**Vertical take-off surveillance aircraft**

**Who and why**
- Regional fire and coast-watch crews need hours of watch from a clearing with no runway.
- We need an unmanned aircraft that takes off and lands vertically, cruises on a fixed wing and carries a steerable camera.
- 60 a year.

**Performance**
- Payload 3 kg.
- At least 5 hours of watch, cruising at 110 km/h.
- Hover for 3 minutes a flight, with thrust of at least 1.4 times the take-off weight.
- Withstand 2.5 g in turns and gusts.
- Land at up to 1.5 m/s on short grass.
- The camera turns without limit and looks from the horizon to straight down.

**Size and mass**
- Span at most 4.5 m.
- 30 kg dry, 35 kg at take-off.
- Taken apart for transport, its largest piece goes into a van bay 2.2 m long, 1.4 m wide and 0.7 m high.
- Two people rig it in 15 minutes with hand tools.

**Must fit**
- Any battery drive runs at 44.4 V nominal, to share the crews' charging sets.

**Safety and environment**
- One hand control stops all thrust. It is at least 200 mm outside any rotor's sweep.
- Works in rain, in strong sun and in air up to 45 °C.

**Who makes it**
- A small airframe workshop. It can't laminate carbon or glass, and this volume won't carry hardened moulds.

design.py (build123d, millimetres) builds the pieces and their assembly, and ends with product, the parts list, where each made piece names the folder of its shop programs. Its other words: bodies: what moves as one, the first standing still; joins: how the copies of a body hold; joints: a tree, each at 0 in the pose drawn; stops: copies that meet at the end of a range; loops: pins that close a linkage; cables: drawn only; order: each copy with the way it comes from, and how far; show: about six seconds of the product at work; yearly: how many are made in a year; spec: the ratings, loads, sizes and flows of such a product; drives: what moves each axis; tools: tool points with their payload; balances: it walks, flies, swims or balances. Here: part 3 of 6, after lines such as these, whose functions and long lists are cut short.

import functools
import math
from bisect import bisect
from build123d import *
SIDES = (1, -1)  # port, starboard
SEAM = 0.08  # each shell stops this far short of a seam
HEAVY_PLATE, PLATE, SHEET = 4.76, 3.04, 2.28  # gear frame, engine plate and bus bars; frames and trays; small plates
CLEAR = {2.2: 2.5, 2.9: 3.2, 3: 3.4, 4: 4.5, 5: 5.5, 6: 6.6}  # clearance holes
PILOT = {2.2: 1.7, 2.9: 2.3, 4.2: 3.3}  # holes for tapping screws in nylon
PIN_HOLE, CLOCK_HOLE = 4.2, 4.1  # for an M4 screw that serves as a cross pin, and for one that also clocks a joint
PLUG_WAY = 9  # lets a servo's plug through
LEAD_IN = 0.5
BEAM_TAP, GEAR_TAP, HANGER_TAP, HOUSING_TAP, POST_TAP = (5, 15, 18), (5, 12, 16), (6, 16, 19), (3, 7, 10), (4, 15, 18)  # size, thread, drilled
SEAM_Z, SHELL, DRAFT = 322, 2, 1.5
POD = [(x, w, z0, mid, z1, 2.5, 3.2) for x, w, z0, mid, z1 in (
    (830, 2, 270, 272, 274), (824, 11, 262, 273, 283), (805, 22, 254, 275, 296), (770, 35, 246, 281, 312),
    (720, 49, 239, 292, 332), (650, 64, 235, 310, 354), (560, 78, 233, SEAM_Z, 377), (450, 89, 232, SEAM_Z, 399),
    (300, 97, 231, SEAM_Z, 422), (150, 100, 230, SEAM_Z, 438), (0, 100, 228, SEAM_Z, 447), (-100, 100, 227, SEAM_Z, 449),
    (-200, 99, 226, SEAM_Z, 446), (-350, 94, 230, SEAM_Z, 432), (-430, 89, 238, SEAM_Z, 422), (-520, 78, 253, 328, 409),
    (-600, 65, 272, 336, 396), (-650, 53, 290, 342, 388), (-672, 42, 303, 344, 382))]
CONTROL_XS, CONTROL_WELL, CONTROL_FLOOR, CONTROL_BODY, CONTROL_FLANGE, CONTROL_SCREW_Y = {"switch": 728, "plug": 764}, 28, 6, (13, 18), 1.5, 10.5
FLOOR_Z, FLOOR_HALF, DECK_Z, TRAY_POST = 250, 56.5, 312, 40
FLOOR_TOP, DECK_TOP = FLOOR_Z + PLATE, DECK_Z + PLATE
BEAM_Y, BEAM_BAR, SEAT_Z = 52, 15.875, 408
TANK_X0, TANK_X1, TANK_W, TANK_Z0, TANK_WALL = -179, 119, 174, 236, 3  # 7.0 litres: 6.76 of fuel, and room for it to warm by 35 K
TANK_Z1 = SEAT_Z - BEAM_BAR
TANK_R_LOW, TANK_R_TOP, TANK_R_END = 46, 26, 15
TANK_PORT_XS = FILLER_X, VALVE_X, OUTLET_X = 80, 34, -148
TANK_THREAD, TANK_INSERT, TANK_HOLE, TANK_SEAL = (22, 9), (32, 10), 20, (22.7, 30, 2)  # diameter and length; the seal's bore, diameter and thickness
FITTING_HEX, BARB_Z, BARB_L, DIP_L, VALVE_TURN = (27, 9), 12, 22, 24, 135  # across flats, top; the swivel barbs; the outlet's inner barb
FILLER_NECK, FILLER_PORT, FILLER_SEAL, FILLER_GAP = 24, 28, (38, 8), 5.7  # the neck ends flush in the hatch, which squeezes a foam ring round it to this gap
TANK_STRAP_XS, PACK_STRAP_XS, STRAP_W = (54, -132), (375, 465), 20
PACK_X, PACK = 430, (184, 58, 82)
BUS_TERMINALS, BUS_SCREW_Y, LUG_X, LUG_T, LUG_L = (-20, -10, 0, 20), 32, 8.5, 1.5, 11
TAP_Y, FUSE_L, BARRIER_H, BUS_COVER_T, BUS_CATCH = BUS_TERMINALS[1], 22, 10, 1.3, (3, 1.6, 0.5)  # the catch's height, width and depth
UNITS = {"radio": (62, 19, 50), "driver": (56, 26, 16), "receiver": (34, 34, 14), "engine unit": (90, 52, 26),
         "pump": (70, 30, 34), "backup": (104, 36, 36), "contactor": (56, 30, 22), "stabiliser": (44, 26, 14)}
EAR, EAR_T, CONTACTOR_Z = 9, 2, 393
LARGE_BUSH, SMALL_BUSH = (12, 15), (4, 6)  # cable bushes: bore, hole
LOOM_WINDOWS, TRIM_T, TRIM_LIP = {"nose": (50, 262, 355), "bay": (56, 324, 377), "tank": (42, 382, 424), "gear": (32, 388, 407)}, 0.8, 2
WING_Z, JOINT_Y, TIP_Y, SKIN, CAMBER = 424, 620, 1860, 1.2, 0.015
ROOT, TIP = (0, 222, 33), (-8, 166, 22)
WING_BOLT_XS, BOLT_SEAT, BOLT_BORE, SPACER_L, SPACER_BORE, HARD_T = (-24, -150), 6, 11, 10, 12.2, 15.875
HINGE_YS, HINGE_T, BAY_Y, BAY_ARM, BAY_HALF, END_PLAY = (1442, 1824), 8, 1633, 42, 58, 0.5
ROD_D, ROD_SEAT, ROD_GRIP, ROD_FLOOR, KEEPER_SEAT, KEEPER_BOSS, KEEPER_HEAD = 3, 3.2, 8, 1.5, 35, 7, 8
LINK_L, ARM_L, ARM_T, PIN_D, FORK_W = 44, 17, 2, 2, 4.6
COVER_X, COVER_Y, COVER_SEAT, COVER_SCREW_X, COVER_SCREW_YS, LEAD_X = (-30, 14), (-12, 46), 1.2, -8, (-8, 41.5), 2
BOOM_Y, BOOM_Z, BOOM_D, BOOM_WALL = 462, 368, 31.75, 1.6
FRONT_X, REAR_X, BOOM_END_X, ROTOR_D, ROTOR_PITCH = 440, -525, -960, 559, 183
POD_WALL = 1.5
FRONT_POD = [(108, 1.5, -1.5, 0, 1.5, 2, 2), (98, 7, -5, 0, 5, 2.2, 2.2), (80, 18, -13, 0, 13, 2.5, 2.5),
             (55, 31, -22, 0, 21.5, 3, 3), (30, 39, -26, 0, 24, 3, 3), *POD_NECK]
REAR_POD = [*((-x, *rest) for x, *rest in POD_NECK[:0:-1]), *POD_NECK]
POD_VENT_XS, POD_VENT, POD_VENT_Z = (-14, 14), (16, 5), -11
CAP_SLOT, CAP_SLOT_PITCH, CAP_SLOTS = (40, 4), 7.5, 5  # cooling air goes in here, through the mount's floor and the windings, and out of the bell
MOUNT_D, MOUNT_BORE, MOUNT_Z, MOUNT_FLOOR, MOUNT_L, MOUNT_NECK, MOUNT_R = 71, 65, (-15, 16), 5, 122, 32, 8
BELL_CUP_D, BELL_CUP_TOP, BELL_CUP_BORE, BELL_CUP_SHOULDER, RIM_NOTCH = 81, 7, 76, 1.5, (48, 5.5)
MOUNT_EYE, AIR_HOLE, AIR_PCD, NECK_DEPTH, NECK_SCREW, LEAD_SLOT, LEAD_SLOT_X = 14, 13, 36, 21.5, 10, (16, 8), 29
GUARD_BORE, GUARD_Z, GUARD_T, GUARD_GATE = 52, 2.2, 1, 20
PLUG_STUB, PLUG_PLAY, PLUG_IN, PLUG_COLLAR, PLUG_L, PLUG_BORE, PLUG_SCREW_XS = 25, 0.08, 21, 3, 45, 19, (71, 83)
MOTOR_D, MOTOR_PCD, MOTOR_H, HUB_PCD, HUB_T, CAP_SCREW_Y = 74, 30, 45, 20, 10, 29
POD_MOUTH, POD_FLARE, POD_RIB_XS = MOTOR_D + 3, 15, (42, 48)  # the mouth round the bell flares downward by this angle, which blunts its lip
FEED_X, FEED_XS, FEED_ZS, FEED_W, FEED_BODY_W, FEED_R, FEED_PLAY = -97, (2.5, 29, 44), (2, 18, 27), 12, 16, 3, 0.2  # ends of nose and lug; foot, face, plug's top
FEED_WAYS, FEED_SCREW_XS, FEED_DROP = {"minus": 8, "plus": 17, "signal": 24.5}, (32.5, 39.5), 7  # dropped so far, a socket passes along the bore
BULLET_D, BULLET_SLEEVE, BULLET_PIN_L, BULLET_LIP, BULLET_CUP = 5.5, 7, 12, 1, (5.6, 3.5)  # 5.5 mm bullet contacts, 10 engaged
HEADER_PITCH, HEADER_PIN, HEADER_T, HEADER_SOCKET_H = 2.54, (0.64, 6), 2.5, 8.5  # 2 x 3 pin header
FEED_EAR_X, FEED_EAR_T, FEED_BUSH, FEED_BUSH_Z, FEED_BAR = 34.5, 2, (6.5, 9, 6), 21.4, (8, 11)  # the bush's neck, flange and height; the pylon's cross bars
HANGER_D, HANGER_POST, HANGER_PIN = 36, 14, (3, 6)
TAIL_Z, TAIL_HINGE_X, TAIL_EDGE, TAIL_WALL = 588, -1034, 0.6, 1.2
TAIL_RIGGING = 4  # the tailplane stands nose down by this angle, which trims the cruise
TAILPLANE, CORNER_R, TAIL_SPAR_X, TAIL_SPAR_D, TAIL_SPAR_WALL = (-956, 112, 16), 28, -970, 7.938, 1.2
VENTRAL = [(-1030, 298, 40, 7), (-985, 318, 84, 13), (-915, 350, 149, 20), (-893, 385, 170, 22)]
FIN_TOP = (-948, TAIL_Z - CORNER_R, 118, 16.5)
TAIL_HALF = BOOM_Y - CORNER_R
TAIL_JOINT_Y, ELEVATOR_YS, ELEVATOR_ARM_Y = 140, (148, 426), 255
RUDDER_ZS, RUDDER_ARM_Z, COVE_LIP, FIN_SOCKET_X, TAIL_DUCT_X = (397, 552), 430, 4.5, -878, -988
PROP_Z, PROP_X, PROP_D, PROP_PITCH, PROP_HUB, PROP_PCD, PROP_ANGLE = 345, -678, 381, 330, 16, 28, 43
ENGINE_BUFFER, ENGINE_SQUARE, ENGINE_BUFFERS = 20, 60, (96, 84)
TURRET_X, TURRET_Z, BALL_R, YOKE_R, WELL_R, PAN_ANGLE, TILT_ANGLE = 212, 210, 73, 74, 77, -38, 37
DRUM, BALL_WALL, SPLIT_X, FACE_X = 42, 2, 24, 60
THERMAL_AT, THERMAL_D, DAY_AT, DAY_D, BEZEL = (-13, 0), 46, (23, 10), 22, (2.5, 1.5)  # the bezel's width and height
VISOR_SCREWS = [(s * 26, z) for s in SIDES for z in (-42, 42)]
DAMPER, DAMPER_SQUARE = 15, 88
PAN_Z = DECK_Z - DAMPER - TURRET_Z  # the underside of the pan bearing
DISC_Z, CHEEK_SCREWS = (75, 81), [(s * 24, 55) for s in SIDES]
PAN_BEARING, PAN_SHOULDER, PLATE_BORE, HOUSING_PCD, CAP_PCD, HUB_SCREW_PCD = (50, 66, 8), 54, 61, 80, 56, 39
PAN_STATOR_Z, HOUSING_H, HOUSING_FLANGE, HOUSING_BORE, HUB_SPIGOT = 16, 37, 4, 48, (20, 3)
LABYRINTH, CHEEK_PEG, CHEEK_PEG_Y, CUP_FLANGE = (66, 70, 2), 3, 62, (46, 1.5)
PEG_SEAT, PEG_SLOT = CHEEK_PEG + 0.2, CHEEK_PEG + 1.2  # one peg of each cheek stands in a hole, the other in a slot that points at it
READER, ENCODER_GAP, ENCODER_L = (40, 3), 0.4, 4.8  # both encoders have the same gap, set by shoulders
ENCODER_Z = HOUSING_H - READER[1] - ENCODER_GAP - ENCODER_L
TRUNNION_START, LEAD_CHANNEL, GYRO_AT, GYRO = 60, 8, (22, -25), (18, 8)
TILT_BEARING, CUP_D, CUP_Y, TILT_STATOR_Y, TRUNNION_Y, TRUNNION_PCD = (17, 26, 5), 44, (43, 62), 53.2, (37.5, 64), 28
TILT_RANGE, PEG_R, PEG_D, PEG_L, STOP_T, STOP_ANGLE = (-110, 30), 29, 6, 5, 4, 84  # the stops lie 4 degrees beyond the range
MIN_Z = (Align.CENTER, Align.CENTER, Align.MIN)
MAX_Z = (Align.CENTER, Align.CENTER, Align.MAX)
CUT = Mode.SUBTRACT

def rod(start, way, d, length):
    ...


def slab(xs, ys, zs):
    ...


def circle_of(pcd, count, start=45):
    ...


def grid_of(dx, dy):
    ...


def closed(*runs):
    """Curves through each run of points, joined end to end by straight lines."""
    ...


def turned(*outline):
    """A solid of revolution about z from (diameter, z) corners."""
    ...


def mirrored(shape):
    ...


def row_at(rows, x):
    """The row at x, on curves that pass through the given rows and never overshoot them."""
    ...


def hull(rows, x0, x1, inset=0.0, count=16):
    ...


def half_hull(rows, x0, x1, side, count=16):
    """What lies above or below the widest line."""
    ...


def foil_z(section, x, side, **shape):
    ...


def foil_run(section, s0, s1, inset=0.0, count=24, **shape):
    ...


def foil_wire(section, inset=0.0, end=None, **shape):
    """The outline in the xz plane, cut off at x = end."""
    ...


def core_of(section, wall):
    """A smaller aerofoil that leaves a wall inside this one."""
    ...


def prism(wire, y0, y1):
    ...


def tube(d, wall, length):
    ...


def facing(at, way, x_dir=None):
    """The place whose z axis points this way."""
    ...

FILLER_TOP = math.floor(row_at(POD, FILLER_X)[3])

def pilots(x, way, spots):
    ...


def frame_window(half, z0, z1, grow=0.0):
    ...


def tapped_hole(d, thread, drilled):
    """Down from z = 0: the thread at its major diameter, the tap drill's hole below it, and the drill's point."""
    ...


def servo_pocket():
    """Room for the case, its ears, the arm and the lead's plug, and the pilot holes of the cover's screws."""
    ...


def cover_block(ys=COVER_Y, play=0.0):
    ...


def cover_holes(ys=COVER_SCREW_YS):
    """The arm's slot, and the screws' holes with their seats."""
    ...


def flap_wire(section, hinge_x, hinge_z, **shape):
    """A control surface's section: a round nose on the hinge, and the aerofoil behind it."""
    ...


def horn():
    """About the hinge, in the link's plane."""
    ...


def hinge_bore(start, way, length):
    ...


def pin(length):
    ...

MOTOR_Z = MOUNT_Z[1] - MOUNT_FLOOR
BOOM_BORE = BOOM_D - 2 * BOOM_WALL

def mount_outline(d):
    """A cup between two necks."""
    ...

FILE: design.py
def make_motor_mount():
    with BuildPart() as part:
        extrude(mount_outline(MOUNT_D), amount=MOUNT_Z[1] - MOUNT_Z[0])
        extrude(mount_outline(BELL_CUP_D), amount=BELL_CUP_TOP - MOUNT_Z[0])
        add([rod((0, 0, z), (0, 0, -1), d, 40) for z, d in ((MOTOR_Z, MOUNT_BORE), (BELL_CUP_SHOULDER, BELL_CUP_BORE))], mode=CUT)
        with Locations((0, 0, MOUNT_Z[0])):
            Box(RIM_NOTCH[0], BELL_CUP_D + 2, RIM_NOTCH[1], align=MIN_Z, mode=CUT)
        add([rod((way * MOUNT_L / 2, 0, 0), (-way, 0, 0), PLUG_STUB, NECK_DEPTH) for way in SIDES], mode=CUT)
        add([rod((way * (MOUNT_L / 2 - NECK_SCREW), 0, 0), (0, 0, 1), CLOCK_HOLE, MOUNT_Z[1]) for way in SIDES], mode=CUT)
        for way in SIDES:  # the leads pass close under the floor
            with BuildSketch(Plane.YZ.offset(way * LEAD_SLOT_X)):
                with Locations((0, MOTOR_Z - LEAD_SLOT[1] / 2)):
                    SlotOverall(*LEAD_SLOT)
            extrude(amount=way * NECK_DEPTH, mode=CUT)
        with Locations((0, 0, MOUNT_Z[1])):
            Hole(MOUNT_EYE / 2)
            with Locations(*circle_of(AIR_PCD, 4, 0)):
                Hole(AIR_HOLE / 2)
            with Locations(*circle_of(MOTOR_PCD, 4)):
                Hole(CLEAR[4] / 2)
            with Locations((0, CAP_SCREW_Y), (0, -CAP_SCREW_Y)):
                Hole(1.5)
    return part.part


def make_cable_guard():
    """A ring channel under the mount's floor, which keeps every lead off the bell's rim."""
    with BuildPart() as part:
        add(turned((GUARD_BORE, GUARD_Z), (MOUNT_BORE - 0.3, GUARD_Z), (MOUNT_BORE - 0.3, GUARD_Z + GUARD_T),
                   (GUARD_BORE + 2 * GUARD_T, GUARD_Z + GUARD_T), (GUARD_BORE + 2 * GUARD_T, MOTOR_Z), (GUARD_BORE, MOTOR_Z)))
        with Locations((0, 0, GUARD_Z + GUARD_T)):
            Box(MOUNT_BORE, GUARD_GATE, MOTOR_Z, align=MIN_Z, mode=CUT)
    return part.part


def pod_half(rows, side):
    x0, x1 = rows[-1][0], rows[0][0]
    outer = half_hull(rows, x0, x1, side)
    with BuildPart() as part:
        add(outer)
        with BuildPart(mode=CUT):
            add(hull(rows, x0 - 1, x1 - 16 if rows is FRONT_POD else x1 + 1, POD_WALL))
            if side > 0:
                add([rod((0, way * CAP_SCREW_Y, MOUNT_Z[1]), (0, 0, 1), 10, 20) for way in SIDES], mode=CUT)
            else:  # ribs that the mount's necks are bonded to
                add([slab([way * x for x in POD_RIB_XS], (-14, 14), (MOUNT_Z[0] - 0.1, -40)) for way in SIDES], mode=CUT)
        if side > 0:
            add([rod((0, way * CAP_SCREW_Y, MOUNT_Z[1] + z), (0, 0, 1), d, 20) for way in SIDES for z, d in ((0, CLEAR[3]), (2, 6.4))], mode=CUT)
            with BuildSketch(Plane.XY.offset(MOUNT_Z[1])):
                with GridLocations(0, CAP_SLOT_PITCH, 1, CAP_SLOTS):
                    SlotOverall(*CAP_SLOT)
            extrude(amount=20, mode=CUT)
        else:
            with Locations((0, 0, MOUNT_Z[0])):
                Cone(POD_MOUTH / 2 + 20 * math.tan(math.radians(POD_FLARE)), POD_MOUTH / 2, 20, align=MAX_Z, mode=CUT)
            with BuildSketch(Plane.XZ):
                with Locations(*[(x, POD_VENT_Z) for x in POD_VENT_XS]):
                    SlotOverall(*POD_VENT)
            extrude(amount=MOUNT_D, both=True, mode=CUT)
    return part.part


def make_front_pod_cap():
    return pod_half(FRONT_POD, 1)


def make_front_pod_tub():
    return pod_half(FRONT_POD, -1)


def make_rear_pod_cap():
    return pod_half(REAR_POD, 1)


def make_rear_pod_tub():
    return pod_half(REAR_POD, -1)


HANGER_TOP, HANGER_BORE = SEAT_Z - BOOM_Z, BOOM_D + 0.15


def make_boom_hanger():
    with BuildPart() as part:
        with BuildSketch(Plane.YZ) as sketch:
            Circle(HANGER_D / 2)
            with Locations((0, HANGER_TOP / 2 + 5)):
                RectangleRounded(HANGER_POST, HANGER_TOP - 10, 1)
            fillet([v for v in sketch.vertices() if 10 < v.Y < HANGER_D / 2], 4)
            Circle(HANGER_BORE / 2, mode=CUT)
        extrude(amount=HARD_T / 2, both=True)
        add(Pos(0, 0, HANGER_TOP) * tapped_hole(*HANGER_TAP), mode=CUT)
        add(rod((0, 0, 0), (0, 0, -1), HANGER_PIN[0], HANGER_D), mode=CUT)  # for the dowel that clocks the boom
    return part.part


POLE_XS, SIGNAL_X, HEADER = (FEED_WAYS["minus"], FEED_WAYS["plus"]), FEED_WAYS["signal"], (2 * HEADER_PITCH, 3 * HEADER_PITCH)
PLUG_FACE, FEED_BAR_Z = FEED_ZS[1] + 0.1, FEED_BUSH_Z + FEED_BUSH[2]


def feed_cavities(ways, face, up, header_h):
    """Beds for the contacts behind a mating face: the bullets go in from the back, as far as a lip, and the header from the front."""
    pin, sleeve, long = BULLET_D + FEED_PLAY, BULLET_SLEEVE + FEED_PLAY, FEED_ZS[1]
    bullet = turned((0, 0), (pin + 2 * LEAD_IN, 0), (pin, LEAD_IN), (pin, BULLET_LIP), (sleeve, BULLET_LIP), (sleeve, long), (0, long))
    header = Box(HEADER[0] + FEED_PLAY, HEADER[1] + FEED_PLAY, header_h, align=MIN_Z, mode=Mode.PRIVATE).fuse(rod((0, 0, 0), (0, 0, 1), 4, long))
    return [facing((way * x, 0, face), (0, 0, up), (1, 0, 0)) * bed for way in ways for x, bed in (*((x, bullet) for x in POLE_XS), (SIGNAL_X, header))]


def make_feed_socket():
    """It goes in along the bore on its controller's leads, and two screws draw its nose up through the boom's slot."""
    (start, nose, end), (foot, face, _) = FEED_XS, FEED_ZS
    beds = feed_cavities([1], face, -1, HEADER_SOCKET_H)
    with BuildPart() as part:
        with BuildSketch(Plane.YZ.offset(start)):
            Circle(BOOM_BORE / 2)
            with Locations((0, foot)):
                Rectangle(FEED_BODY_W, BOOM_D, align=(Align.CENTER, Align.MIN), mode=Mode.INTERSECT)
        extrude(amount=end - start)
        with BuildSketch(Plane(((start + nose) / 2, 0, foot))):
            RectangleRounded(nose - start, FEED_W, FEED_R)
        extrude(amount=face - foot)
        chamfer(part.faces().sort_by(Axis.Z)[-1].edges(), LEAD_IN)
        add(beds + [rod((x, 0, foot), (0, 0, 1), PILOT[2.9], BOOM_D) for x in FEED_SCREW_XS], mode=CUT)
    return part.part


def make_feed_plug():
    """Its forked ears lie in rubber bushes, so the bullets can draw it into line."""
    neck, flange, high = FEED_BUSH
    beds = feed_cavities(SIDES, PLUG_FACE, 1, HEADER_T)
    with BuildPart() as part:
        with BuildSketch(Plane.XY.offset(PLUG_FACE)):
            RectangleRounded(2 * FEED_XS[1], FEED_W, FEED_R)
        extrude(amount=FEED_ZS[2] - PLUG_FACE)
        with BuildSketch(Plane.XY.offset(FEED_BUSH_Z + high / 2)):
            RectangleRounded(2 * FEED_EAR_X + flange, FEED_W, 1)
            with GridLocations(2 * FEED_EAR_X + flange, 0, 2, 1):
                SlotCenterToCenter(flange, neck, mode=CUT)
        extrude(amount=FEED_EAR_T / 2, both=True)
        add(beds, mode=CUT)
    return part.part


def make_pylon():
    def plan(nose, tail, half, z):
        front, rear = WING_BOLT_XS
        side = [(front - 30, half), (rear + 22, half), ((rear + 22 + tail) / 2, 0.76 * half), (tail, 1)]
        port = [Edge.make_ellipse(nose - side[0][0], half, Plane((side[0][0], 0, z)), 0, 90), Edge.make_line((*side[0], z), (*side[1], z)),
                Edge.make_three_point_arc(*((*p, z) for p in side[1:]))]
        return Wire([*port, *(mirrored(edge) for edge in port), Edge.make_line((tail, 1, z), (tail, -1, z))])

    low, high, half = 2, WING_Z - BOOM_Z, BOOM_D / 2 - 0.3
    with BuildPart() as part:
        add(Solid.make_loft([plan(20, -216, half, low), plan(-2, -184, half, high)], ruled=True))
        with BuildPart(mode=CUT):
            add(Solid.make_loft([plan(17, -209, half - SHELL, low - 1), plan(-5, -177, half - SHELL, high + 1)], ruled=True))
            add([slab((x + way * 11, x + way * 13), (-20, 20), (0, 60)) for x in WING_BOLT_XS for way in SIDES], mode=CUT)  # webs beside the hangers
            add(rod((-300, 0, 0), (1, 0, 0), BOOM_D + 3 * SHELL, 400), mode=CUT)  # saddle
            with Locations(*[(FEED_X + way * FEED_EAR_X, 0, FEED_BAR_Z) for way in SIDES]):  # cross bars that the feed plug hangs from
                Box(FEED_BAR[0], BOOM_D, FEED_BAR[1], align=MIN_Z, mode=CUT)
            add([slab((x - 12, x + 12), (-20, 20), (HANGER_TOP + 1, HANGER_TOP + 1 + SHELL)) for x in WING_BOLT_XS], mode=CUT)  # decks that pilot on the wing's spacers
        add([rod((FEED_X + way * FEED_EAR_X, 0, FEED_BAR_Z), (0, 0, 1), PILOT[2.9], FEED_BAR[1]) for way in SIDES], mode=CUT)
        with Locations((FEED_X, 0, 0)):
            Box(2 * FEED_XS[2], FEED_W + 2, FEED_BUSH_Z, align=MIN_Z, mode=CUT)
        add([rod((x, 0, HANGER_TOP), (0, 0, 1), SPACER_BORE + 0.1, SPACER_L) for x in WING_BOLT_XS], mode=CUT)
        add(rod((-300, 0, 0), (1, 0, 0), BOOM_D + 1.4, 400), mode=CUT)
        add(slab((-300, 100), (-20, 20), (0, 8.5)), mode=CUT)
        add(Pos(0, 0, high) * prism(foil_wire(ROOT, -SEAM), -20, 20), mode=CUT)
        add([rod((x - HARD_T / 2 - 0.7, 0, 0), (1, 0, 0), HANGER_D + 7, HARD_T + 1.4) for x in WING_BOLT_XS], mode=CUT)
    return part.part


def clamp_plate(d, pcd, screw, thick):
    with BuildPart() as part:
        with BuildSketch():
            Circle(d / 2)
            Circle(5.25, mode=CUT)
            with Locations(*circle_of(pcd, 4)):
                Circle(CLEAR[screw] / 2, mode=CUT)
        extrude(amount=thick)
    return part.part


def make_rotor_plate():
    return clamp_plate(30, HUB_PCD, 3, SHEET)

def make_propeller_plate():
    return clamp_plate(40, PROP_PCD, 4, PLATE)


def make_engine_plate():
    with BuildPart() as part:
        with BuildSketch() as sketch:
            RectangleRounded(ENGINE_BUFFERS[0] + 18, ENGINE_BUFFERS[1] + 18, 9)
            with Locations(*[(side * (ENGINE_BUFFERS[0] / 2 + 16), 0) for side in SIDES]):
                Circle(26, mode=CUT)
            Circle(24, mode=CUT)
            with Locations(*grid_of(*ENGINE_BUFFERS)):
                Circle(CLEAR[6] / 2, mode=CUT)
            with Locations(*grid_of(ENGINE_SQUARE, ENGINE_SQUARE)):
                Circle(CLEAR[5] / 2, mode=CUT)
        extrude(amount=HEAVY_PLATE)
    return part.part


# ---------------------------------------------------------------- tail, about the centre line

PLAIN = dict(camber=0, edge=TAIL_EDGE)


def rigged(angle, z=0):
    """Turns a section nose down about the elevators' hinge line."""
    return Pos(TAIL_HINGE_X, 0, z) * Rot(0, angle, 0) * Pos(-TAIL_HINGE_X, 0, -z)


TAIL = rigged(TAIL_RIGGING, TAIL_Z)  # the place of the tailplane's pieces
ELEVATOR_SERVO = Pos(TAIL_HINGE_X + LINK_L, ELEVATOR_ARM_Y, TAIL_Z)
RUDDER_SERVO = Pos(TAIL_HINGE_X + LINK_L, -BOOM_Y, RUDDER_ARM_Z) * Rot(90, 0, 0)  # in the starboard fin
TAIL_SPAR_IN, ELEVATOR_ROD_Y, RUDDER_ROD_Z = 11, TAIL_JOINT_Y - 8, RUDDER_ZS[0] - 12
# One screw's head, halfway round a fin's corner, stands in the way of both hinge rods
KEEPERS = [facing((TAIL_HINGE_X, side * TAIL_HALF, FIN_TOP[1]), (0, side, 1)) * Pos(0, 0, KEEPER_SEAT) for side in SIDES]


def tailplane_body(y0, y1):
    return Pos(0, 0, TAIL_Z) * prism(foil_wire(TAILPLANE, **PLAIN), y0, y1)


def tailplane_room(y0, y1, front, rear):
    """A cell of the tailplane between two webs."""
    s0, s1 = (math.sqrt((TAILPLANE[0] - x) / TAILPLANE[1]) for x in (front, rear))
    wire = closed(foil_run(TAILPLANE, s0, s1, TAIL_WALL, 6, **PLAIN), foil_run(TAILPLANE, -s1, -s0, TAIL_WALL, 6, **PLAIN))
    return Pos(0, 0, TAIL_Z) * prism(wire, y0, y1)


def tail_spar_bore(y0, y1):
    return rod((TAIL_SPAR_X, y0, TAIL_Z), (0, 1, 0), TAIL_SPAR_D + 0.26, y1 - y0)


def make_tailplane_centre():
    y = TAIL_JOINT_Y
    with BuildPart() as part:
        add(tailplane_body(-y, y))
        add([tail_spar_bore(-y, y), tailplane_room(-y, y, TAIL_SPAR_X - 6, TAIL_HINGE_X + 9)], mode=CUT)
        with BuildPart(mode=CUT):
            add(tailplane_room(-y, y, TAIL_HINGE_X + 7, -1056))
            with Locations(*[(TAIL_HINGE_X, side * y, TAIL_Z) for side in SIDES]):  # blind seats for the hinge rods
                Box(2 * ROD_SEAT, 2 * (y - ELEVATOR_ROD_Y + ROD_FLOOR), TAILPLANE[2], mode=CUT)
        add([rod((TAIL_HINGE_X, side * ELEVATOR_ROD_Y, TAIL_Z), (0, side, 0), ROD_SEAT, y) for side in SIDES], mode=CUT)
    return part.part


def cove_r(section):
    return foil_z(section, TAIL_HINGE_X, 1, **PLAIN) + 0.7


@functools.cache
def make_tailplane_left():
    y0, y1 = TAIL_JOINT_Y, TAIL_HALF
    a, b = ELEVATOR_YS[0] - END_PLAY, ELEVATOR_YS[1] + END_PLAY
    cells = ((y0, ELEVATOR_ARM_Y + COVER_Y[0] - 2), (ELEVATOR_ARM_Y + COVER_Y[1] + 2, y1))
    with BuildPart() as part:
        add(tailplane_body(y0, y1))
        add([tail_spar_bore(y0, y1), *(tailplane_room(*cell, TAIL_SPAR_X - 6, TAIL_HINGE_X + 9) for cell in cells)], mode=CUT)
        add([slab((TAIL_HINGE_X + COVE_LIP, -1100), (a, b), (TAIL_Z - 20, TAIL_Z + 20)), rod((TAIL_HINGE_X, a, TAIL_Z), (0, 1, 0), 2 * cove_r(TAILPLANE), b - a)], mode=CUT)
        add(rod((TAIL_HINGE_X, y0, TAIL_Z), (0, 1, 0), ROD_SEAT, y1 - y0), mode=CUT)
        add([ELEVATOR_SERVO * room for room in (*servo_pocket(), cover_block(play=0.2))], mode=CUT)
    return part.part


def make_tailplane_right():
    return mirrored(make_tailplane_left())


def tail_cover(body, place):
    with BuildPart() as part:
        add(place * cover_block())
        add(body, mode=Mode.INTERSECT)
        add([place * hole for hole in cover_holes()], mode=CUT)
    return part.part


@functools.cache
def make_elevator_servo_cover_left():
    return tail_cover(tailplane_body(TAIL_JOINT_Y, TAIL_HALF), ELEVATOR_SERVO)


def make_elevator_servo_cover_right():
    return mirrored(make_elevator_servo_cover_left())


@functools.cache
def make_elevator_left():
    y0, y1 = ELEVATOR_YS
    with BuildPart() as part:
        add(Pos(0, 0, TAIL_Z) * prism(flap_wire(TAILPLANE, TAIL_HINGE_X, 0, **PLAIN), y0, y1))
        add(Pos(TAIL_HINGE_X, ELEVATOR_ARM_Y, TAIL_Z) * horn())
        add([tailplane_room(y0, y1, TAIL_HINGE_X - 4, -1056), hinge_bore((TAIL_HINGE_X, y0, TAIL_Z), (0, 1, 0), y1 - y0)], mode=CUT)
    return part.part


def make_elevator_right():
    return mirrored(make_elevator_left())


def fin_at(z):
    (x0, z0, c0, t0), (x1, z1, c1, t1) = VENTRAL[-1], FIN_TOP
    return tuple(a + (b - a) * (z - z0) / (z1 - z0) for a, b in ((x0, x1), (c0, c1), (t0, t1)))


def level(z):
    """Lays a section level in the starboard fin."""
    return Pos(0, -BOOM_Y, z) * Rot(90, 0, 0)


def fin_blade():
    return Solid.make_loft([level(z) * foil_wire(fin_at(z), **PLAIN) for z in (VENTRAL[-1][1], FIN_TOP[1])], ruled=True)


@functools.cache
def make_fin_right():
    low, high = VENTRAL[-1][1], FIN_TOP[1]
    bend = Pos(0, -TAIL_HALF, high)
    corner, duct = [], []
    for k in range(7):
        share = math.sin(math.pi * k / 12)
        place = bend * Rot(90 - 15 * k, 0, 0) * Pos(0, 0, CORNER_R) * rigged(TAIL_RIGGING * share)
        corner.append(place * foil_wire([a + (b - a) * share for a, b in zip(fin_at(high), TAILPLANE)], **PLAIN))
        duct.append(place * Wire.make_circle(PLUG_WAY / 2, Plane((TAIL_DUCT_X, 0, 0), (1, 0, 0), (0, 1, 0))))
    a, b = RUDDER_ZS[0] - END_PLAY, RUDDER_ZS[1] + END_PLAY
    on_boom = facing((0, -BOOM_Y, BOOM_Z), (1, 0, 0))
    with BuildPart() as part:
        add(fin_blade())
        add(Solid.make_loft([level(z) * foil_wire((x, c, t), **PLAIN) for x, z, c, t in VENTRAL]))
        add(Solid.make_loft(corner))
        with Locations(KEEPERS[1]):
            Cylinder(KEEPER_BOSS / 2, KEEPER_SEAT - CORNER_R, align=MAX_Z)
            Hole(PILOT[4.2] / 2, 10.3)
        add(on_boom * turned((0, FIN_SOCKET_X), (BOOM_D + 2, FIN_SOCKET_X), (BOOM_D + 3.4, FIN_SOCKET_X - 6), (BOOM_D + 3.4, BOOM_END_X - 2), (6, BOOM_END_X - 66), (0, BOOM_END_X - 66)))
        add(on_boom * rod((0, 0, BOOM_END_X), (0, 0, 1), BOOM_D + 0.25, 100), mode=CUT)
        with BuildPart(mode=CUT):
            add(Solid.make_loft([level(z) * foil_wire(core_of(fin_at(z), TAIL_WALL), 0, TAIL_HINGE_X + 10, **PLAIN) for z in (low + 5, high - 3)], ruled=True))
            add(RUDDER_SERVO * slab((COVER_X[0] - 20, COVER_X[1] + 2), (COVER_Y[0] - 2, COVER_Y[1] + 2), (-20, 20)), mode=CUT)
        add(on_boom * rod((0, 0, BOOM_END_X + 1), (0, 0, -1), 20, 13), mode=CUT)  # cable ways from the boom up to the tailplane
        add(slab((BOOM_END_X - 12, BOOM_END_X - 1), (-BOOM_Y - 4.5, -BOOM_Y + 4.5), (BOOM_Z, low + 8)), mode=CUT)
        add(Solid.make_loft(duct), mode=CUT)
        add(rod((TAIL_DUCT_X, -BOOM_Y, high + 1), (0, 0, -1), PLUG_WAY + 0.6, 8), mode=CUT)
        add(TAIL * tail_spar_bore(-TAIL_HALF - TAIL_SPAR_IN, 0), mode=CUT)
        add(slab((TAIL_HINGE_X + COVE_LIP, -1100), (-BOOM_Y - 20, -BOOM_Y + 20), (a, b)), mode=CUT)
        add(Solid.make_cone(cove_r(fin_at(a)), cove_r(fin_at(b)), b - a, Plane((TAIL_HINGE_X, -BOOM_Y, a))), mode=CUT)
        add([rod((TAIL_HINGE_X, -BOOM_Y, RUDDER_ROD_Z), (0, 0, 1), ROD_SEAT, 300), rod((TAIL_HINGE_X, 0, TAIL_Z), (0, -1, 0), ROD_SEAT, BOOM_Y)], mode=CUT)
        add([RUDDER_SERVO * room for room in (*servo_pocket(), cover_block(play=0.2))], mode=CUT)
    return part.part


def make_fin_left():
    return mirrored(make_fin_right())


@functools.cache
def make_rudder_servo_cover_right():
    return tail_cover(fin_blade(), RUDDER_SERVO)


def make_rudder_servo_cover_left():
    return mirrored(make_rudder_servo_cover_right())


@functools.cache
def make_rudder_right():
    with BuildPart() as part:
        loft([Face(level(z) * flap_wire(fin_at(z), TAIL_HINGE_X, 0, **PLAIN)) for z in RUDDER_ZS], ruled=True)
        add(RUDDER_SERVO * Pos(-LINK_L, 0, 0) * horn())
        add(hinge_bore((TAIL_HINGE_X, -BOOM_Y, RUDDER_ZS[0]), (0, 0, 1), RUDDER_ZS[1] - RUDDER_ZS[0]), mode=CUT)
    return part.part


def make_rudder_left():
    return mirrored(make_rudder_right())


TAIL_SPAR_L = 2 * (TAIL_HALF + TAIL_SPAR_IN - 0.5)
ROD_END = (KEEPER_SEAT - KEEPER_HEAD / 2) * math.cos(math.radians(45)) - END_PLAY  # both hinge rods end this far into the corner's bend
ELEVATOR_ROD_L, RUDDER_ROD_L = (run + ROD_END for run in (TAIL_HALF - ELEVATOR_ROD_Y, FIN_TOP[1] - RUDDER_ROD_Z))


def make_tail_spar():
    return tube(TAIL_SPAR_D, TAIL_SPAR_WALL, TAIL_SPAR_L)


def make_elevator_rod():
    return pin(ELEVATOR_ROD_L)


def make_rudder_rod():
    return pin(RUDDER_ROD_L)


# ---------------------------------------------------------------- turret

# Turned pieces as (diameter, z). Pan pieces stand on the pan bearing's underside; tilt pieces count z from the ball's centre
HOUSING_OUTLINE = [(PAN_BEARING[1] + 1, 0), (88, 0), (88, HOUSING_FLANGE), (72, HOUSING_FLANGE), (72, 11), (63, 15), (63, HOUSING_H), (HOUSING_BORE, HOUSING_H),
                   (HOUSING_BORE, PAN_STATOR_Z + 8), (50.05, PAN_STATOR_Z + 8), (50.05, 11), (61, 11), (61, PAN_BEARING[2]),
                   (PAN_BEARING[1], PAN_BEARING[2]), (PAN_BEARING[1], 0.5)]
HUB_OUTLINE = [(13, -HUB_SPIGOT[1]), (HUB_SPIGOT[0] - 1, -HUB_SPIGOT[1]), (HUB_SPIGOT[0], LEAD_IN - HUB_SPIGOT[1]), (HUB_SPIGOT[0], 0.1),
               (PAN_BEARING[0] - 1, 0.1), (PAN_BEARING[0], 0.6), (PAN_BEARING[0], PAN_BEARING[2]), (PAN_SHOULDER, PAN_BEARING[2]),
               (PAN_SHOULDER, 10), (30, 10), (30, PAN_STATOR_Z - 2), (25.97, PAN_STATOR_Z - 2), (25.97, ENCODER_Z - 0.5), (25, ENCODER_Z),
               (16.97, ENCODER_Z), (16.97, ENCODER_Z + ENCODER_L), (16, ENCODER_Z + ENCODER_L + LEAD_IN), (13, ENCODER_Z + ENCODER_L + LEAD_IN)]
# The cap's spigot centres it in the housing, and its recess the encoder's reader
CAP_OUTLINE = [(READER[0] + 0.7, -READER[1]), (HOUSING_BORE - 1, -READER[1]), (HOUSING_BORE - 0.06, LEAD_IN - READER[1]), (HOUSING_BORE - 0.06, 0), (65, 0),
               (65, SHEET), (13, SHEET), (13, 0), (READER[0] + 0.1, 0), (READER[0] + 0.1, 0.3 - READER[1])]
TILT_SHOULDER = CUP_Y[0] + TILT_BEARING[2]  # each tilt bearing lies between its trunnion's shoulder and this one in its cup
CUP_OUTLINE = [(TILT_BEARING[1] + 0.6, CUP_Y[0]), (CUP_FLANGE[0], CUP_Y[0]), (CUP_FLANGE[0], CUP_Y[0] + CUP_FLANGE[1]), (CUP_D, CUP_Y[0] + CUP_FLANGE[1]),
               (CUP_D, CUP_Y[1] - LEAD_IN), (CUP_D - 1, CUP_Y[1]), (41, CUP_Y[1]), (40.05, CUP_Y[1] - 0.5),
               (40.05, TILT_STATOR_Y), (38, TILT_STATOR_Y), (38, TILT_SHOULDER + 1), (24, TILT_SHOULDER + 1), (24, TILT_SHOULDER),
               (TILT_BEARING[1] + 0.03, TILT_SHOULDER), (TILT_BEARING[1] + 0.03, CUP_Y[0] + 0.3)]
TRUNNION_OUTLINE = [(11, TRUNNION_Y[0]), (34, TRUNNION_Y[0]), (34, TRUNNION_Y[0] + 2), (19.5, TRUNNION_Y[0] + 2), (19.5, CUP_Y[0]),
                    (TILT_BEARING[0] + 0.01, CUP_Y[0]), (TILT_BEARING[0] + 0.01, TILT_SHOULDER), (16.97, TILT_SHOULDER + 0.5), (16.97, TRUNNION_Y[1] - 0.5),
                    (16, TRUNNION_Y[1]), (11, TRUNNION_Y[1])]
HUB_SCREW_SEAT, HUB_SCREW_BORE, SLIP_RING_D, CAP_LEAD_AT = 7, 6, 12.5, (0, 22)


def make_pan_housing():
    with BuildPart() as part:
        add(turned(*HOUSING_OUTLINE))
        add([rod((x, y, 0), (0, 0, 1), CLEAR[3], HOUSING_FLANGE) for x, y in circle_of(HOUSING_PCD, 4, 0)], mode=CUT)
        add([Pos(x, y, HOUSING_H) * tapped_hole(*HOUSING_TAP) for x, y in circle_of(CAP_PCD, 3, 30)], mode=CUT)
    return part.part


def make_pan_hub():
    with BuildPart() as part:
        add(turned(*HUB_OUTLINE))
        add([rod((x, y, z), (0, 0, 1), d, 10.5 - z) for x, y in circle_of(HUB_SCREW_PCD, 3, 0) for z, d in ((0, CLEAR[2.9]), (HUB_SCREW_SEAT, HUB_SCREW_BORE))], mode=CUT)
    return part.part


def make_turret_plate():
    with BuildPart() as part:  # it also clamps the pan bearing's outer ring
        with BuildSketch():
            Circle(YOKE_R)
            Circle(PLATE_BORE / 2, mode=CUT)
            with Locations(*grid_of(DAMPER_SQUARE, DAMPER_SQUARE)):
                Circle(CLEAR[4] / 2, mode=CUT)
            with Locations(*circle_of(HOUSING_PCD, 4, 0)):
                Circle(1.5, mode=CUT)
        extrude(amount=-PLATE)
    return part.part


def make_pan_cap():
    with BuildPart() as part:
        add(turned(*CAP_OUTLINE))
        with Locations((0, 0, SHEET)):
            with Locations(*circle_of(CAP_PCD, 3, 30)):
                Hole(CLEAR[3] / 2)
            with Locations(CAP_LEAD_AT):
                Hole(SMALL_BUSH[1] / 2)
    return part.part


def make_tilt_cup():
    with BuildPart() as part:
        add(turned(*CUP_OUTLINE))
    return part.part


def make_trunnion():
    with BuildPart() as part:
        add(turned(*TRUNNION_OUTLINE))
        add([rod((x, y, TRUNNION_Y[0]), (0, 0, 1), CLEAR[2.2], 2) for x, y in circle_of(TRUNNION_PCD, 3, TRUNNION_START)], mode=CUT)
    return part.part


def make_yoke_disc():
    low, high = DISC_Z
    with BuildPart() as part:
        add(turned((13, low), (2 * YOKE_R, low), (2 * YOKE_R, high), (PAN_SHOULDER, high), (PAN_SHOULDER, PAN_Z), (13, PAN_Z)))
        add(ring(*LABYRINTH[:2], high, high + LABYRINTH[2]))  # keeps rain off the sealed bearing
        with Locations((0, 0, PAN_Z)):
            CounterSinkHole(HUB_SPIGOT[0] / 2 + 0.1, HUB_SPIGOT[0] / 2 + 0.1 + LEAD_IN, HUB_SPIGOT[1] + 0.5, 90)
        add([rod((x, y, low), (0, 0, 1), PILOT[2.9], 20) for x, y in circle_of(HUB_SCREW_PCD, 3, 0)], mode=CUT)
        with BuildSketch(Plane.XY.offset(low)):
            front, rear = ([(x, side * CHEEK_PEG_Y) for side in SIDES] for x, _ in CHEEK_SCREWS)
            with Locations(*front):
                Circle(PEG_SEAT / 2)
            with Locations(*rear):
                SlotOverall(PEG_SLOT, PEG_SEAT)
        extrude(amount=CHEEK_PEG + 0.5, mode=CUT)
        with Locations(*[(x, side * y, high) for x, y in CHEEK_SCREWS for side in SIDES]):
            CounterBoreHole(CLEAR[3] / 2, 3, 3)
        with BuildSketch(Plane.XY.offset(low)):  # cable groove to both cheeks
            SlotOverall(2 * YOKE_R - 10, 7, rotation=90)
        extrude(amount=4.5, mode=CUT)
    return part.part


def yoke_body(r, top):
    with BuildPart() as part:
        with BuildSketch(Plane.XZ):
            with BuildLine():
                RadiusArc((0, -r), (r, 0), -r)
                Polyline((r, 0), (r, top), (0, top), (0, -r))
            make_face()
        revolve(axis=Axis.Z)
    return part.part


def make_yoke_cheek():
    inner, top = DRUM + 1, DISC_Z[0]
    with BuildPart() as part:
        add(yoke_body(YOKE_R, top))
        add(slab((-80, 80), (inner, 80), (-80, 80)), mode=Mode.INTERSECT)
        with BuildPart(mode=CUT):
            add(yoke_body(YOKE_R - BALL_WALL, top + 1))
            add([rod((0, 0, 0), (0, 1, 0), CUP_D + 5.5, 80), *(slab((x - 5, x + 5), (y - 5, 80), (top - 12, top + 2)) for x, y in CHEEK_SCREWS)], mode=CUT)
            add([Rot(0, way * STOP_ANGLE, 0) * slab((-STOP_T / 2, STOP_T / 2), (inner, 80), (0, -PEG_R - PEG_D)) for way in SIDES], mode=CUT)  # tilt stops
        add([rod((0, 0, 0), (0, 1, 0), CUP_D + 0.2, 80), rod((0, 0, 0), (0, 1, 0), CUP_FLANGE[0] + 0.4, CUP_Y[0] + CUP_FLANGE[1])], mode=CUT)
        add([rod((x, CHEEK_PEG_Y, top), (0, 0, 1), CHEEK_PEG, CHEEK_PEG) for x, _ in CHEEK_SCREWS])  # pegs that locate it in the disc
        add(slab((-3, 3), (CUP_Y[1] - 1, CUP_Y[1] + 5), (0, CUP_D / 2 + 4)), mode=CUT)  # cable notch
        add([rod((x, y, top), (0, 0, -1), PILOT[2.9], 10) for x, y in CHEEK_SCREWS], mode=CUT)
    return part.part


def make_cheek_cap():
    with BuildPart() as part:
        Sphere(YOKE_R, rotation=(0, 90, 0))
        add(rod((0, 0, CUP_Y[1] + 5), (0, 0, 1), CUP_D, 20), mode=Mode.INTERSECT)
        with BuildPart(mode=CUT):
            Sphere(YOKE_R - 1.5, rotation=(0, 90, 0))
            add(rod((0, 0, 0), (0, 0, 1), CUP_D - 3, 80), mode=Mode.INTERSECT)
    return part.part


def drum(inset=0.0):
    with BuildPart() as part:
        with BuildSketch():
            Circle(BALL_R - inset)
            Rectangle(BALL_R, 2 * (DRUM - inset), align=(Align.MAX, Align.CENTER), mode=Mode.INTERSECT)
        revolve(axis=Axis.Y)
        add(slab((FACE_X - 1.5 * inset, 80), (-80, 80), (-80, 80)), mode=CUT)
    return part.part


def trunnion_place(side):
    return facing((0, 0, 0), (0, side, 0), (-1, 0, 0))


def make_ball_shell():
    with BuildPart() as part:
        add(drum())
        with BuildPart(mode=CUT):
            add(drum(BALL_WALL))
            add([rod((0, side * (TRUNNION_Y[0] - 4.6), 0), (0, side, 0), 40, 20) for side in SIDES], mode=CUT)
            add([slab((SPLIT_X - 14, SPLIT_X + 1), (y * 0.8, y * 2), (z - 5, z + 5)) for y, z in VISOR_SCREWS], mode=CUT)
        add(slab((SPLIT_X, 80), (-80, 80), (-80, 80)), mode=CUT)
        for side in SIDES:
            place = trunnion_place(side)
            add([place * rod((0, 0, z), (0, 0, 1), d, 20) for z, d in ((TRUNNION_Y[0], 34.2), (30, 11))], mode=CUT)
            add(place * slab((0, 21), (-LEAD_CHANNEL / 2, LEAD_CHANNEL / 2), (30, TRUNNION_Y[0])), mode=CUT)  # leads and plugs pass aft beside the camera
            add([place * rod((x, y, 30), (0, 0, 1), PILOT[2.2], 10) for x, y in circle_of(TRUNNION_PCD, 3, TRUNNION_START)], mode=CUT)
        add(pilots(SPLIT_X, -1, VISOR_SCREWS), mode=CUT)
        middle = Rot(0, sum(TILT_RANGE) / 2, 0)  # the stop pegs hang straight down in the middle of the range
        add([middle * rod((0, side * DRUM, -PEG_R), (0, side, 0), PEG_D, PEG_L) for side in SIDES])
    return part.part


VISOR_SEAT = SPLIT_X + SHEET + 3


def make_ball_visor():
    with BuildPart() as part:
        add(drum())
        with BuildPart(mode=CUT):
            add(drum(BALL_WALL))
            add([rod((SPLIT_X + SHEET, y, z), (1, 0, 0), 9, 40) for y, z in VISOR_SCREWS], mode=CUT)
        add(slab((-80, SPLIT_X), (-80, 80), (-80, 80)), mode=CUT)
        add([rod((x, y, z), (1, 0, 0), d, 50) for y, z in VISOR_SCREWS for x, d in ((SPLIT_X, CLEAR[2.9]), (VISOR_SEAT, 6.2))], mode=CUT)
        add(rod((FACE_X - 1, *THERMAL_AT), (1, 0, 0), THERMAL_D + 2 * BEZEL[0], BEZEL[1] + 1))
        for (y, z), d in ((THERMAL_AT, THERMAL_D), (DAY_AT, DAY_D)):
            add([rod((FACE_X - 2, y, z), (1, 0, 0), d + 0.3, 5), rod((FACE_X - 5, y, z), (1, 0, 0), d - 4, 5)], mode=CUT)
    return part.part


CAMERA_SCREWS = [(y, z + way * reach) for (y, z), reach in ((THERMAL_AT, 24), (DAY_AT, 17)) for way in SIDES]
LENS_D = (36, 18)


def make_camera_plate():
    with BuildPart() as part:
        with BuildSketch(Plane.YZ.offset(SPLIT_X)):
            RectangleRounded(2 * DRUM - 9, 98, 10)
            for at, d in zip((THERMAL_AT, DAY_AT), LENS_D):
                with Locations(at):
                    Circle(d / 2 + 0.3, mode=CUT)
            with Locations(*CAMERA_SCREWS):
                Circle(CLEAR[3] / 2, mode=CUT)
            with Locations(*VISOR_SCREWS):
                Circle(CLEAR[2.9] / 2, mode=CUT)
        extrude(amount=SHEET)
    return part.part


# ---------------------------------------------------------------- bought parts

HEADS = {"ISO4762": {3: (5.5, 3, 2.5), 4: (7, 4, 3), 5: (8.5, 5, 4), 6: (10, 6, 5)},  # diameter, height, key
         "ISO7380": {3: (5.7, 1.65, 2), 4: (7.6, 2.2, 2.5), 5: (9.5, 2.75, 3), 6: (10.5, 3.3, 4)},
         "TAPPING": {2.2: (4.2, 1.8, 0), 2.9: (5.5, 2.4, 0), 4.2: (8, 3.5, 0)}}
NUTS = {"ISO10511 M4": (4, 7, 3.2, 5), "ISO7040 M6": (6, 10, 5.2, 7), "ISO4035 M6": (6, 10, 3.2, 3.2)}  # thread, flats, hexagon's height, height
SCREWS = {
    "Beam screw": "ISO7380 M5x16", "Gear screw": "ISO7380 M5x12", "Leg screw": "ISO4762 M4x35", "Nose leg screw": "ISO4762 M5x30",
    "Brace screw": "ISO7380 M4x12", "Post screw": "ISO7380 M4x16", "Foot screw": "TAPPING 2.9x13", "Keeper screw": "TAPPING 4.2x9.5",
    "Socket screw": "TAPPING 2.9x9.5", "Plug screw": "TAPPING 2.9x16",
    "Cone screw": "TAPPING 2.9x13", "Cowling screw": "ISO7380 M3x8", "Lid screw": "ISO7380 M3x8", "Unit screw": "ISO7380 M3x5", "Board screw": "ISO7380 M3x6",
    "Tray screw": "ISO7380 M3x8", "Bus screw": "TAPPING 2.2x9.5", "Terminal screw": "ISO7380 M4x6", "Wing bolt": "ISO4762 M6x35",
    "Lock screw": "ISO4762 M4x16", "Winglet screw": "TAPPING 2.9x9.5", "Cover screw": "TAPPING 2.2x6.5", "Boom screw": "ISO7380 M4x6",
    "Motor screw": "ISO7380 M4x10", "Rotor screw": "ISO4762 M3x20", "Pod screw": "ISO7380 M3x6", "Engine screw": "ISO4762 M5x16",
    "Mount screw": "ISO7380 M6x10", "Throttle screw": "ISO4762 M4x12", "Propeller screw": "ISO4762 M4x25",
    "Damper screw": "ISO7380 M4x6", "Housing screw": "ISO7380 M3x8", "Pan cap screw": "ISO7380 M3x8", "Hub screw": "TAPPING 2.9x16",
    "Cheek screw": "TAPPING 2.9x9.5", "Trunnion screw": "TAPPING 2.2x6.5", "Visor screw": "TAPPING 2.9x13", "Camera screw": "ISO7380 M3x6",
    "Controller screw": "ISO7380 M3x6", "Neck screw": "ISO7380 M4x6", "Stop screw": "ISO7380 M3x6", "Switch screw": "TAPPING 2.2x6.5",
    "Autopilot screw": "ISO7380 M3x4", "Payload screw": "ISO7380 M3x6"}


@functools.cache
def make_screw(name):
    kind, size = name.split()
    d, length = map(float, size.lstrip("M").split("x"))
    head, high, key = HEADS[kind][d]
    crown = {"ISO4762": [(head, 0.9 * high), (0.9 * head, high)], "ISO7380": [(head, 0.15 * high), (0.88 * head, 0.5 * high), (0.5 * head, high)],
             "TAPPING": [(head, 0.55 * high), (0.66 * head, high)]}[kind]
    point = [(0.2 * d, -length), (d, 0.8 * d - length)] if kind == "TAPPING" else [(0.8 * d, -length), (d, 0.1 * d - length)]
    with BuildPart() as part:
        add(turned((0, -length), *point, (d, 0), (head, 0), *crown, (0, high)))
        with BuildSketch(Plane.XY.offset(high)):
            if key:
                RegularPolygon(key / 2, 6, major_radius=False)
            else:
                with PolarLocations(0, 2, angular_range=180):
                    Rectangle(0.55 * head, 0.14 * head)
        extrude(amount=-0.55 * high, mode=CUT)
    return part.part


@functools.cache
def make_nut(name):
    d, flats, hexagon, high = NUTS[name]
    with BuildPart() as part:
        with BuildSketch():
            RegularPolygon(flats / 2, 6, major_radius=False)
        extrude(amount=hexagon)
        Cylinder(0.45 * flats, high, align=MIN_Z)
        Hole(d / 2)
    return part.part


def ring(bore, d, z0, z1):
    with BuildPart() as part:
        with BuildSketch(Plane.XY.offset(z0)):
            Circle(d / 2)
            Circle(bore / 2, mode=CUT)
        extrude(amount=z1 - z0)
    return part.part


def revolved(*outline):
    with BuildPart() as part:
        add(turned(*outline))
    return part.part


def make_standoff(length):
    with BuildPart() as part:
        Cylinder(0.59 * 5.5, length, align=MIN_Z)
        chamfer(part.edges().filter_by(GeomType.CIRCLE), 0.44)
        with BuildSketch():
            RegularPolygon(2.75, 6, major_radius=False, rotation=30)
        extrude(amount=length, mode=Mode.INTERSECT)
        add(rod((0, 0, length), (0, 0, -1), 3, 6), mode=CUT)
        add(turned((0, 0), (2.35, 0), (2.35, -0.75), (3, -0.75), (3, -5.7), (2.4, -6), (0, -6)))
    return part.part


def make_buffer(d, thread, stud):
    """Stud down from z = 0, tapped hole in the top."""
    return revolved((0, -stud), (thread, -stud), (thread, 0), (d, 0), (d, d), (thread, d), (thread, d - thread), (0, d - thread))


def make_unit(kind):
    length, width, high = UNITS[kind]
    with BuildPart() as part:
        with BuildSketch():
            RectangleRounded(length, width, 2)
        extrude(amount=high)
        chamfer(part.faces().sort_by(Axis.Z)[-1].edges(), 1)
        with BuildSketch():
            RectangleRounded(length + 2 * EAR, 12, 2)
            with GridLocations(length + EAR, 0, 2, 1):
                Circle(CLEAR[3] / 2, mode=CUT)
        extrude(amount=EAR_T)
    return part.part


def make_control(kind):
    """A sealed panel unit that hangs from its flange on z = 0; the plug's pull loop folds flat into its head"""
    d, deep = CONTROL_BODY
    with BuildPart() as part:
        with BuildSketch():
            Circle(d / 2 + 1.5)
            SlotCenterToCenter(2 * CONTROL_SCREW_Y, 5.5, rotation=90)
            with GridLocations(0, 2 * CONTROL_SCREW_Y, 1, 2):
                Circle(CLEAR[2.2] / 2, mode=CUT)
        extrude(amount=CONTROL_FLANGE)
        Cylinder(d / 2, deep, align=MAX_Z)
        if kind == "plug":
            add(turned((0, 0), (d - 2, 0), (d - 2, 4), (d + 1, 5), (d + 1, 8), (d - 3, 8), (d - 3, 5), (0, 5)))
        else:
            Cylinder(d / 2, 3, align=MIN_Z)
            Box(d, 4, 8, align=MIN_Z)
    return part.part


def make_pad(size):
    with BuildPart() as part:
        Box(*size, align=MIN_Z)
    return part.part


def make_trim(window, thick):
    """Lines a frame's window, from its rear face at x = 0; only its rear lip is drawn"""
    with BuildPart() as part:
        extrude(Plane.YZ * frame_window(*LOOM_WINDOWS[window], -0.05), amount=thick)
        extrude(Plane.YZ * frame_window(*LOOM_WINDOWS[window], TRIM_LIP), amount=-TRIM_T)
        extrude(Plane.YZ * frame_window(*LOOM_WINDOWS[window], -TRIM_T), amount=2 * thick, both=True, mode=CUT)
    return part.part


def make_lift_battery():
    with BuildPart() as part:
        Box(*PACK, align=MIN_Z)
        fillet(part.edges().filter_by(Axis.X), 3)
    return part.part


def strap(outline):
    """A band 1 thick round this outline in the yz plane."""
    with BuildPart() as part:
        with BuildSketch(Plane.YZ):
            add(offset(outline, 1, mode=Mode.PRIVATE))
            add(outline, mode=CUT)
        extrude(amount=STRAP_W / 2, both=True)
    return part.part


def make_battery_strap():
    with BuildSketch() as sketch:
        with Locations((0, FLOOR_TOP + PACK[2] / 2)):
            RectangleRounded(2 * PACK[1] + 0.2, PACK[2], 2.9)
        with Locations((0, FLOOR_TOP)):
            Rectangle(2 * FLOOR_HALF, 2 * PLATE)
    return strap(sketch.sketch)


def make_tank_strap():
    half, shoulder = TANK_W / 2, Vector(TANK_W / 2 - TANK_R_TOP, TANK_Z1 - TANK_R_TOP)
    with BuildSketch() as sketch:
        with Locations((0, (TANK_Z0 + shoulder.Y) / 2)):
            Rectangle(TANK_W, shoulder.Y - TANK_Z0)
        fillet(sketch.vertices().group_by(Axis.Y)[0], TANK_R_LOW)
        edge = [(half, shoulder.Y), (half, shoulder.Y + 0.41 * TANK_R_TOP), (BEAM_Y + BEAM_BAR / 2, SEAT_Z)]
        Polygon(*edge, *[(-y, z) for y, z in edge[::-1]], align=None)
    return strap(sketch.sketch)


def make_lug():
    """A cable lug whose barrel stands upright."""
    with BuildPart() as part:
        with BuildSketch():
            SlotCenterPoint((LUG_X / 2, 0), (0, 0), 8.5)
            Circle(2.15, mode=CUT)
        extrude(amount=LUG_T)
        add(Pos(LUG_X, 0, 0) * turned((0, 0), (8, 0), (8, LUG_L), (6.6, LUG_L), (6.6, 3), (0, 3)))
    return part.part


def make_tap_fuse():
    """A fuse in an upright holder on a lug's foot."""
    with BuildPart() as part:
        add(make_lug())
        add(rod((LUG_X, 0, 2), (0, 0, 1), 8, FUSE_L - 2))
    return part.part


def make_bush(bore, d, length=PLATE):
    return revolved((bore, -length), (d - 0.6, -length), (d + 0.3, 0.5 - length), (d + 0.3, 0), (d + 3, 0), (d + 2, 1.2), (bore, 1.2))


FILLER_H = FILLER_TOP - TANK_Z1
FILLER_SEAT = FILLER_H - SHELL - FILLER_GAP  # the flange under the foam ring
HATCH_SLOPE = math.degrees(math.atan2(row_at(POD, FILLER_X - 10)[3] - row_at(POD, FILLER_X + 10)[3], 20))


def make_tank_insert():
    """Its knurl and grooves are left off"""
    return ring(TANK_THREAD[0], TANK_INSERT[0], -TANK_INSERT[1], 0)

def tank_fitting():
    """Thread, sealing face and hexagon, about the insert's face."""
    (d, deep), (_, collar, seal), (flats, top) = TANK_THREAD, TANK_SEAL, FITTING_HEX
    with BuildPart() as part:
        add(turned((0, -deep), (d - 2, -deep), (d, 1 - deep), (d, seal), (collar, seal), (collar, seal + 1), (0, seal + 1)))
        with BuildSketch(Plane.XY.offset(seal + 1)):
            RegularPolygon(flats / 2, 6, major_radius=False)
        extrude(amount=top - seal - 1)
    return part.part


def swivel(barb):
    """A fitting's head, with its barb along x."""
    return [rod((0, 0, FITTING_HEX[1]), (0, 0, 1), 14, 2 * (BARB_Z - FITTING_HEX[1])), rod((0, 0, BARB_Z), (1, 0, 0), barb, BARB_L)]


def make_filler():
    """The level sender's probe is left off"""
    with BuildPart() as part:
        add(tank_fitting())
        add(turned((0, FITTING_HEX[1]), (FILLER_NECK, FITTING_HEX[1]), (FILLER_NECK, FILLER_SEAT - 4), (FILLER_SEAL[0], FILLER_SEAT - 4), (FILLER_SEAL[0], FILLER_SEAT),
                   (FILLER_NECK, FILLER_SEAT), (FILLER_NECK, FILLER_H - 1), (FILLER_NECK - 2, FILLER_H), (0, FILLER_H)))
    return part.part


def make_vent_valve():
    """Its float ends the filling 7 under the tank's top, and shuts the vent while fuel lies against it."""
    with BuildPart() as part:
        add([tank_fitting(), *swivel(3)])
        Cylinder(TANK_HOLE / 2 - 1, 34, align=MAX_Z)
    return part.part


def make_filler_seal():
    """As the hatch's slope squeezes it."""
    with BuildPart() as part:
        add(ring(FILLER_NECK + 0.1, FILLER_SEAL[0], 0, FILLER_SEAL[1]))
        split(bisect_by=Plane(Pos(0, 0, FILLER_GAP + SHELL / 2) * Rot(0, HATCH_SLOPE, 0)), keep=Keep.BOTTOM)
    return part.part


def make_tank_outlet():
    with BuildPart() as part:
        add([tank_fitting(), *swivel(5), rod((0, 0, 0), (0, 0, -1), 5, DIP_L)])
        add([rod((0, 0, BARB_Z + 2), (0, 0, -1), 3.5, 2 * DIP_L), rod((0, 0, BARB_Z), (1, 0, 0), 3, BARB_L)], mode=CUT)
    return part.part
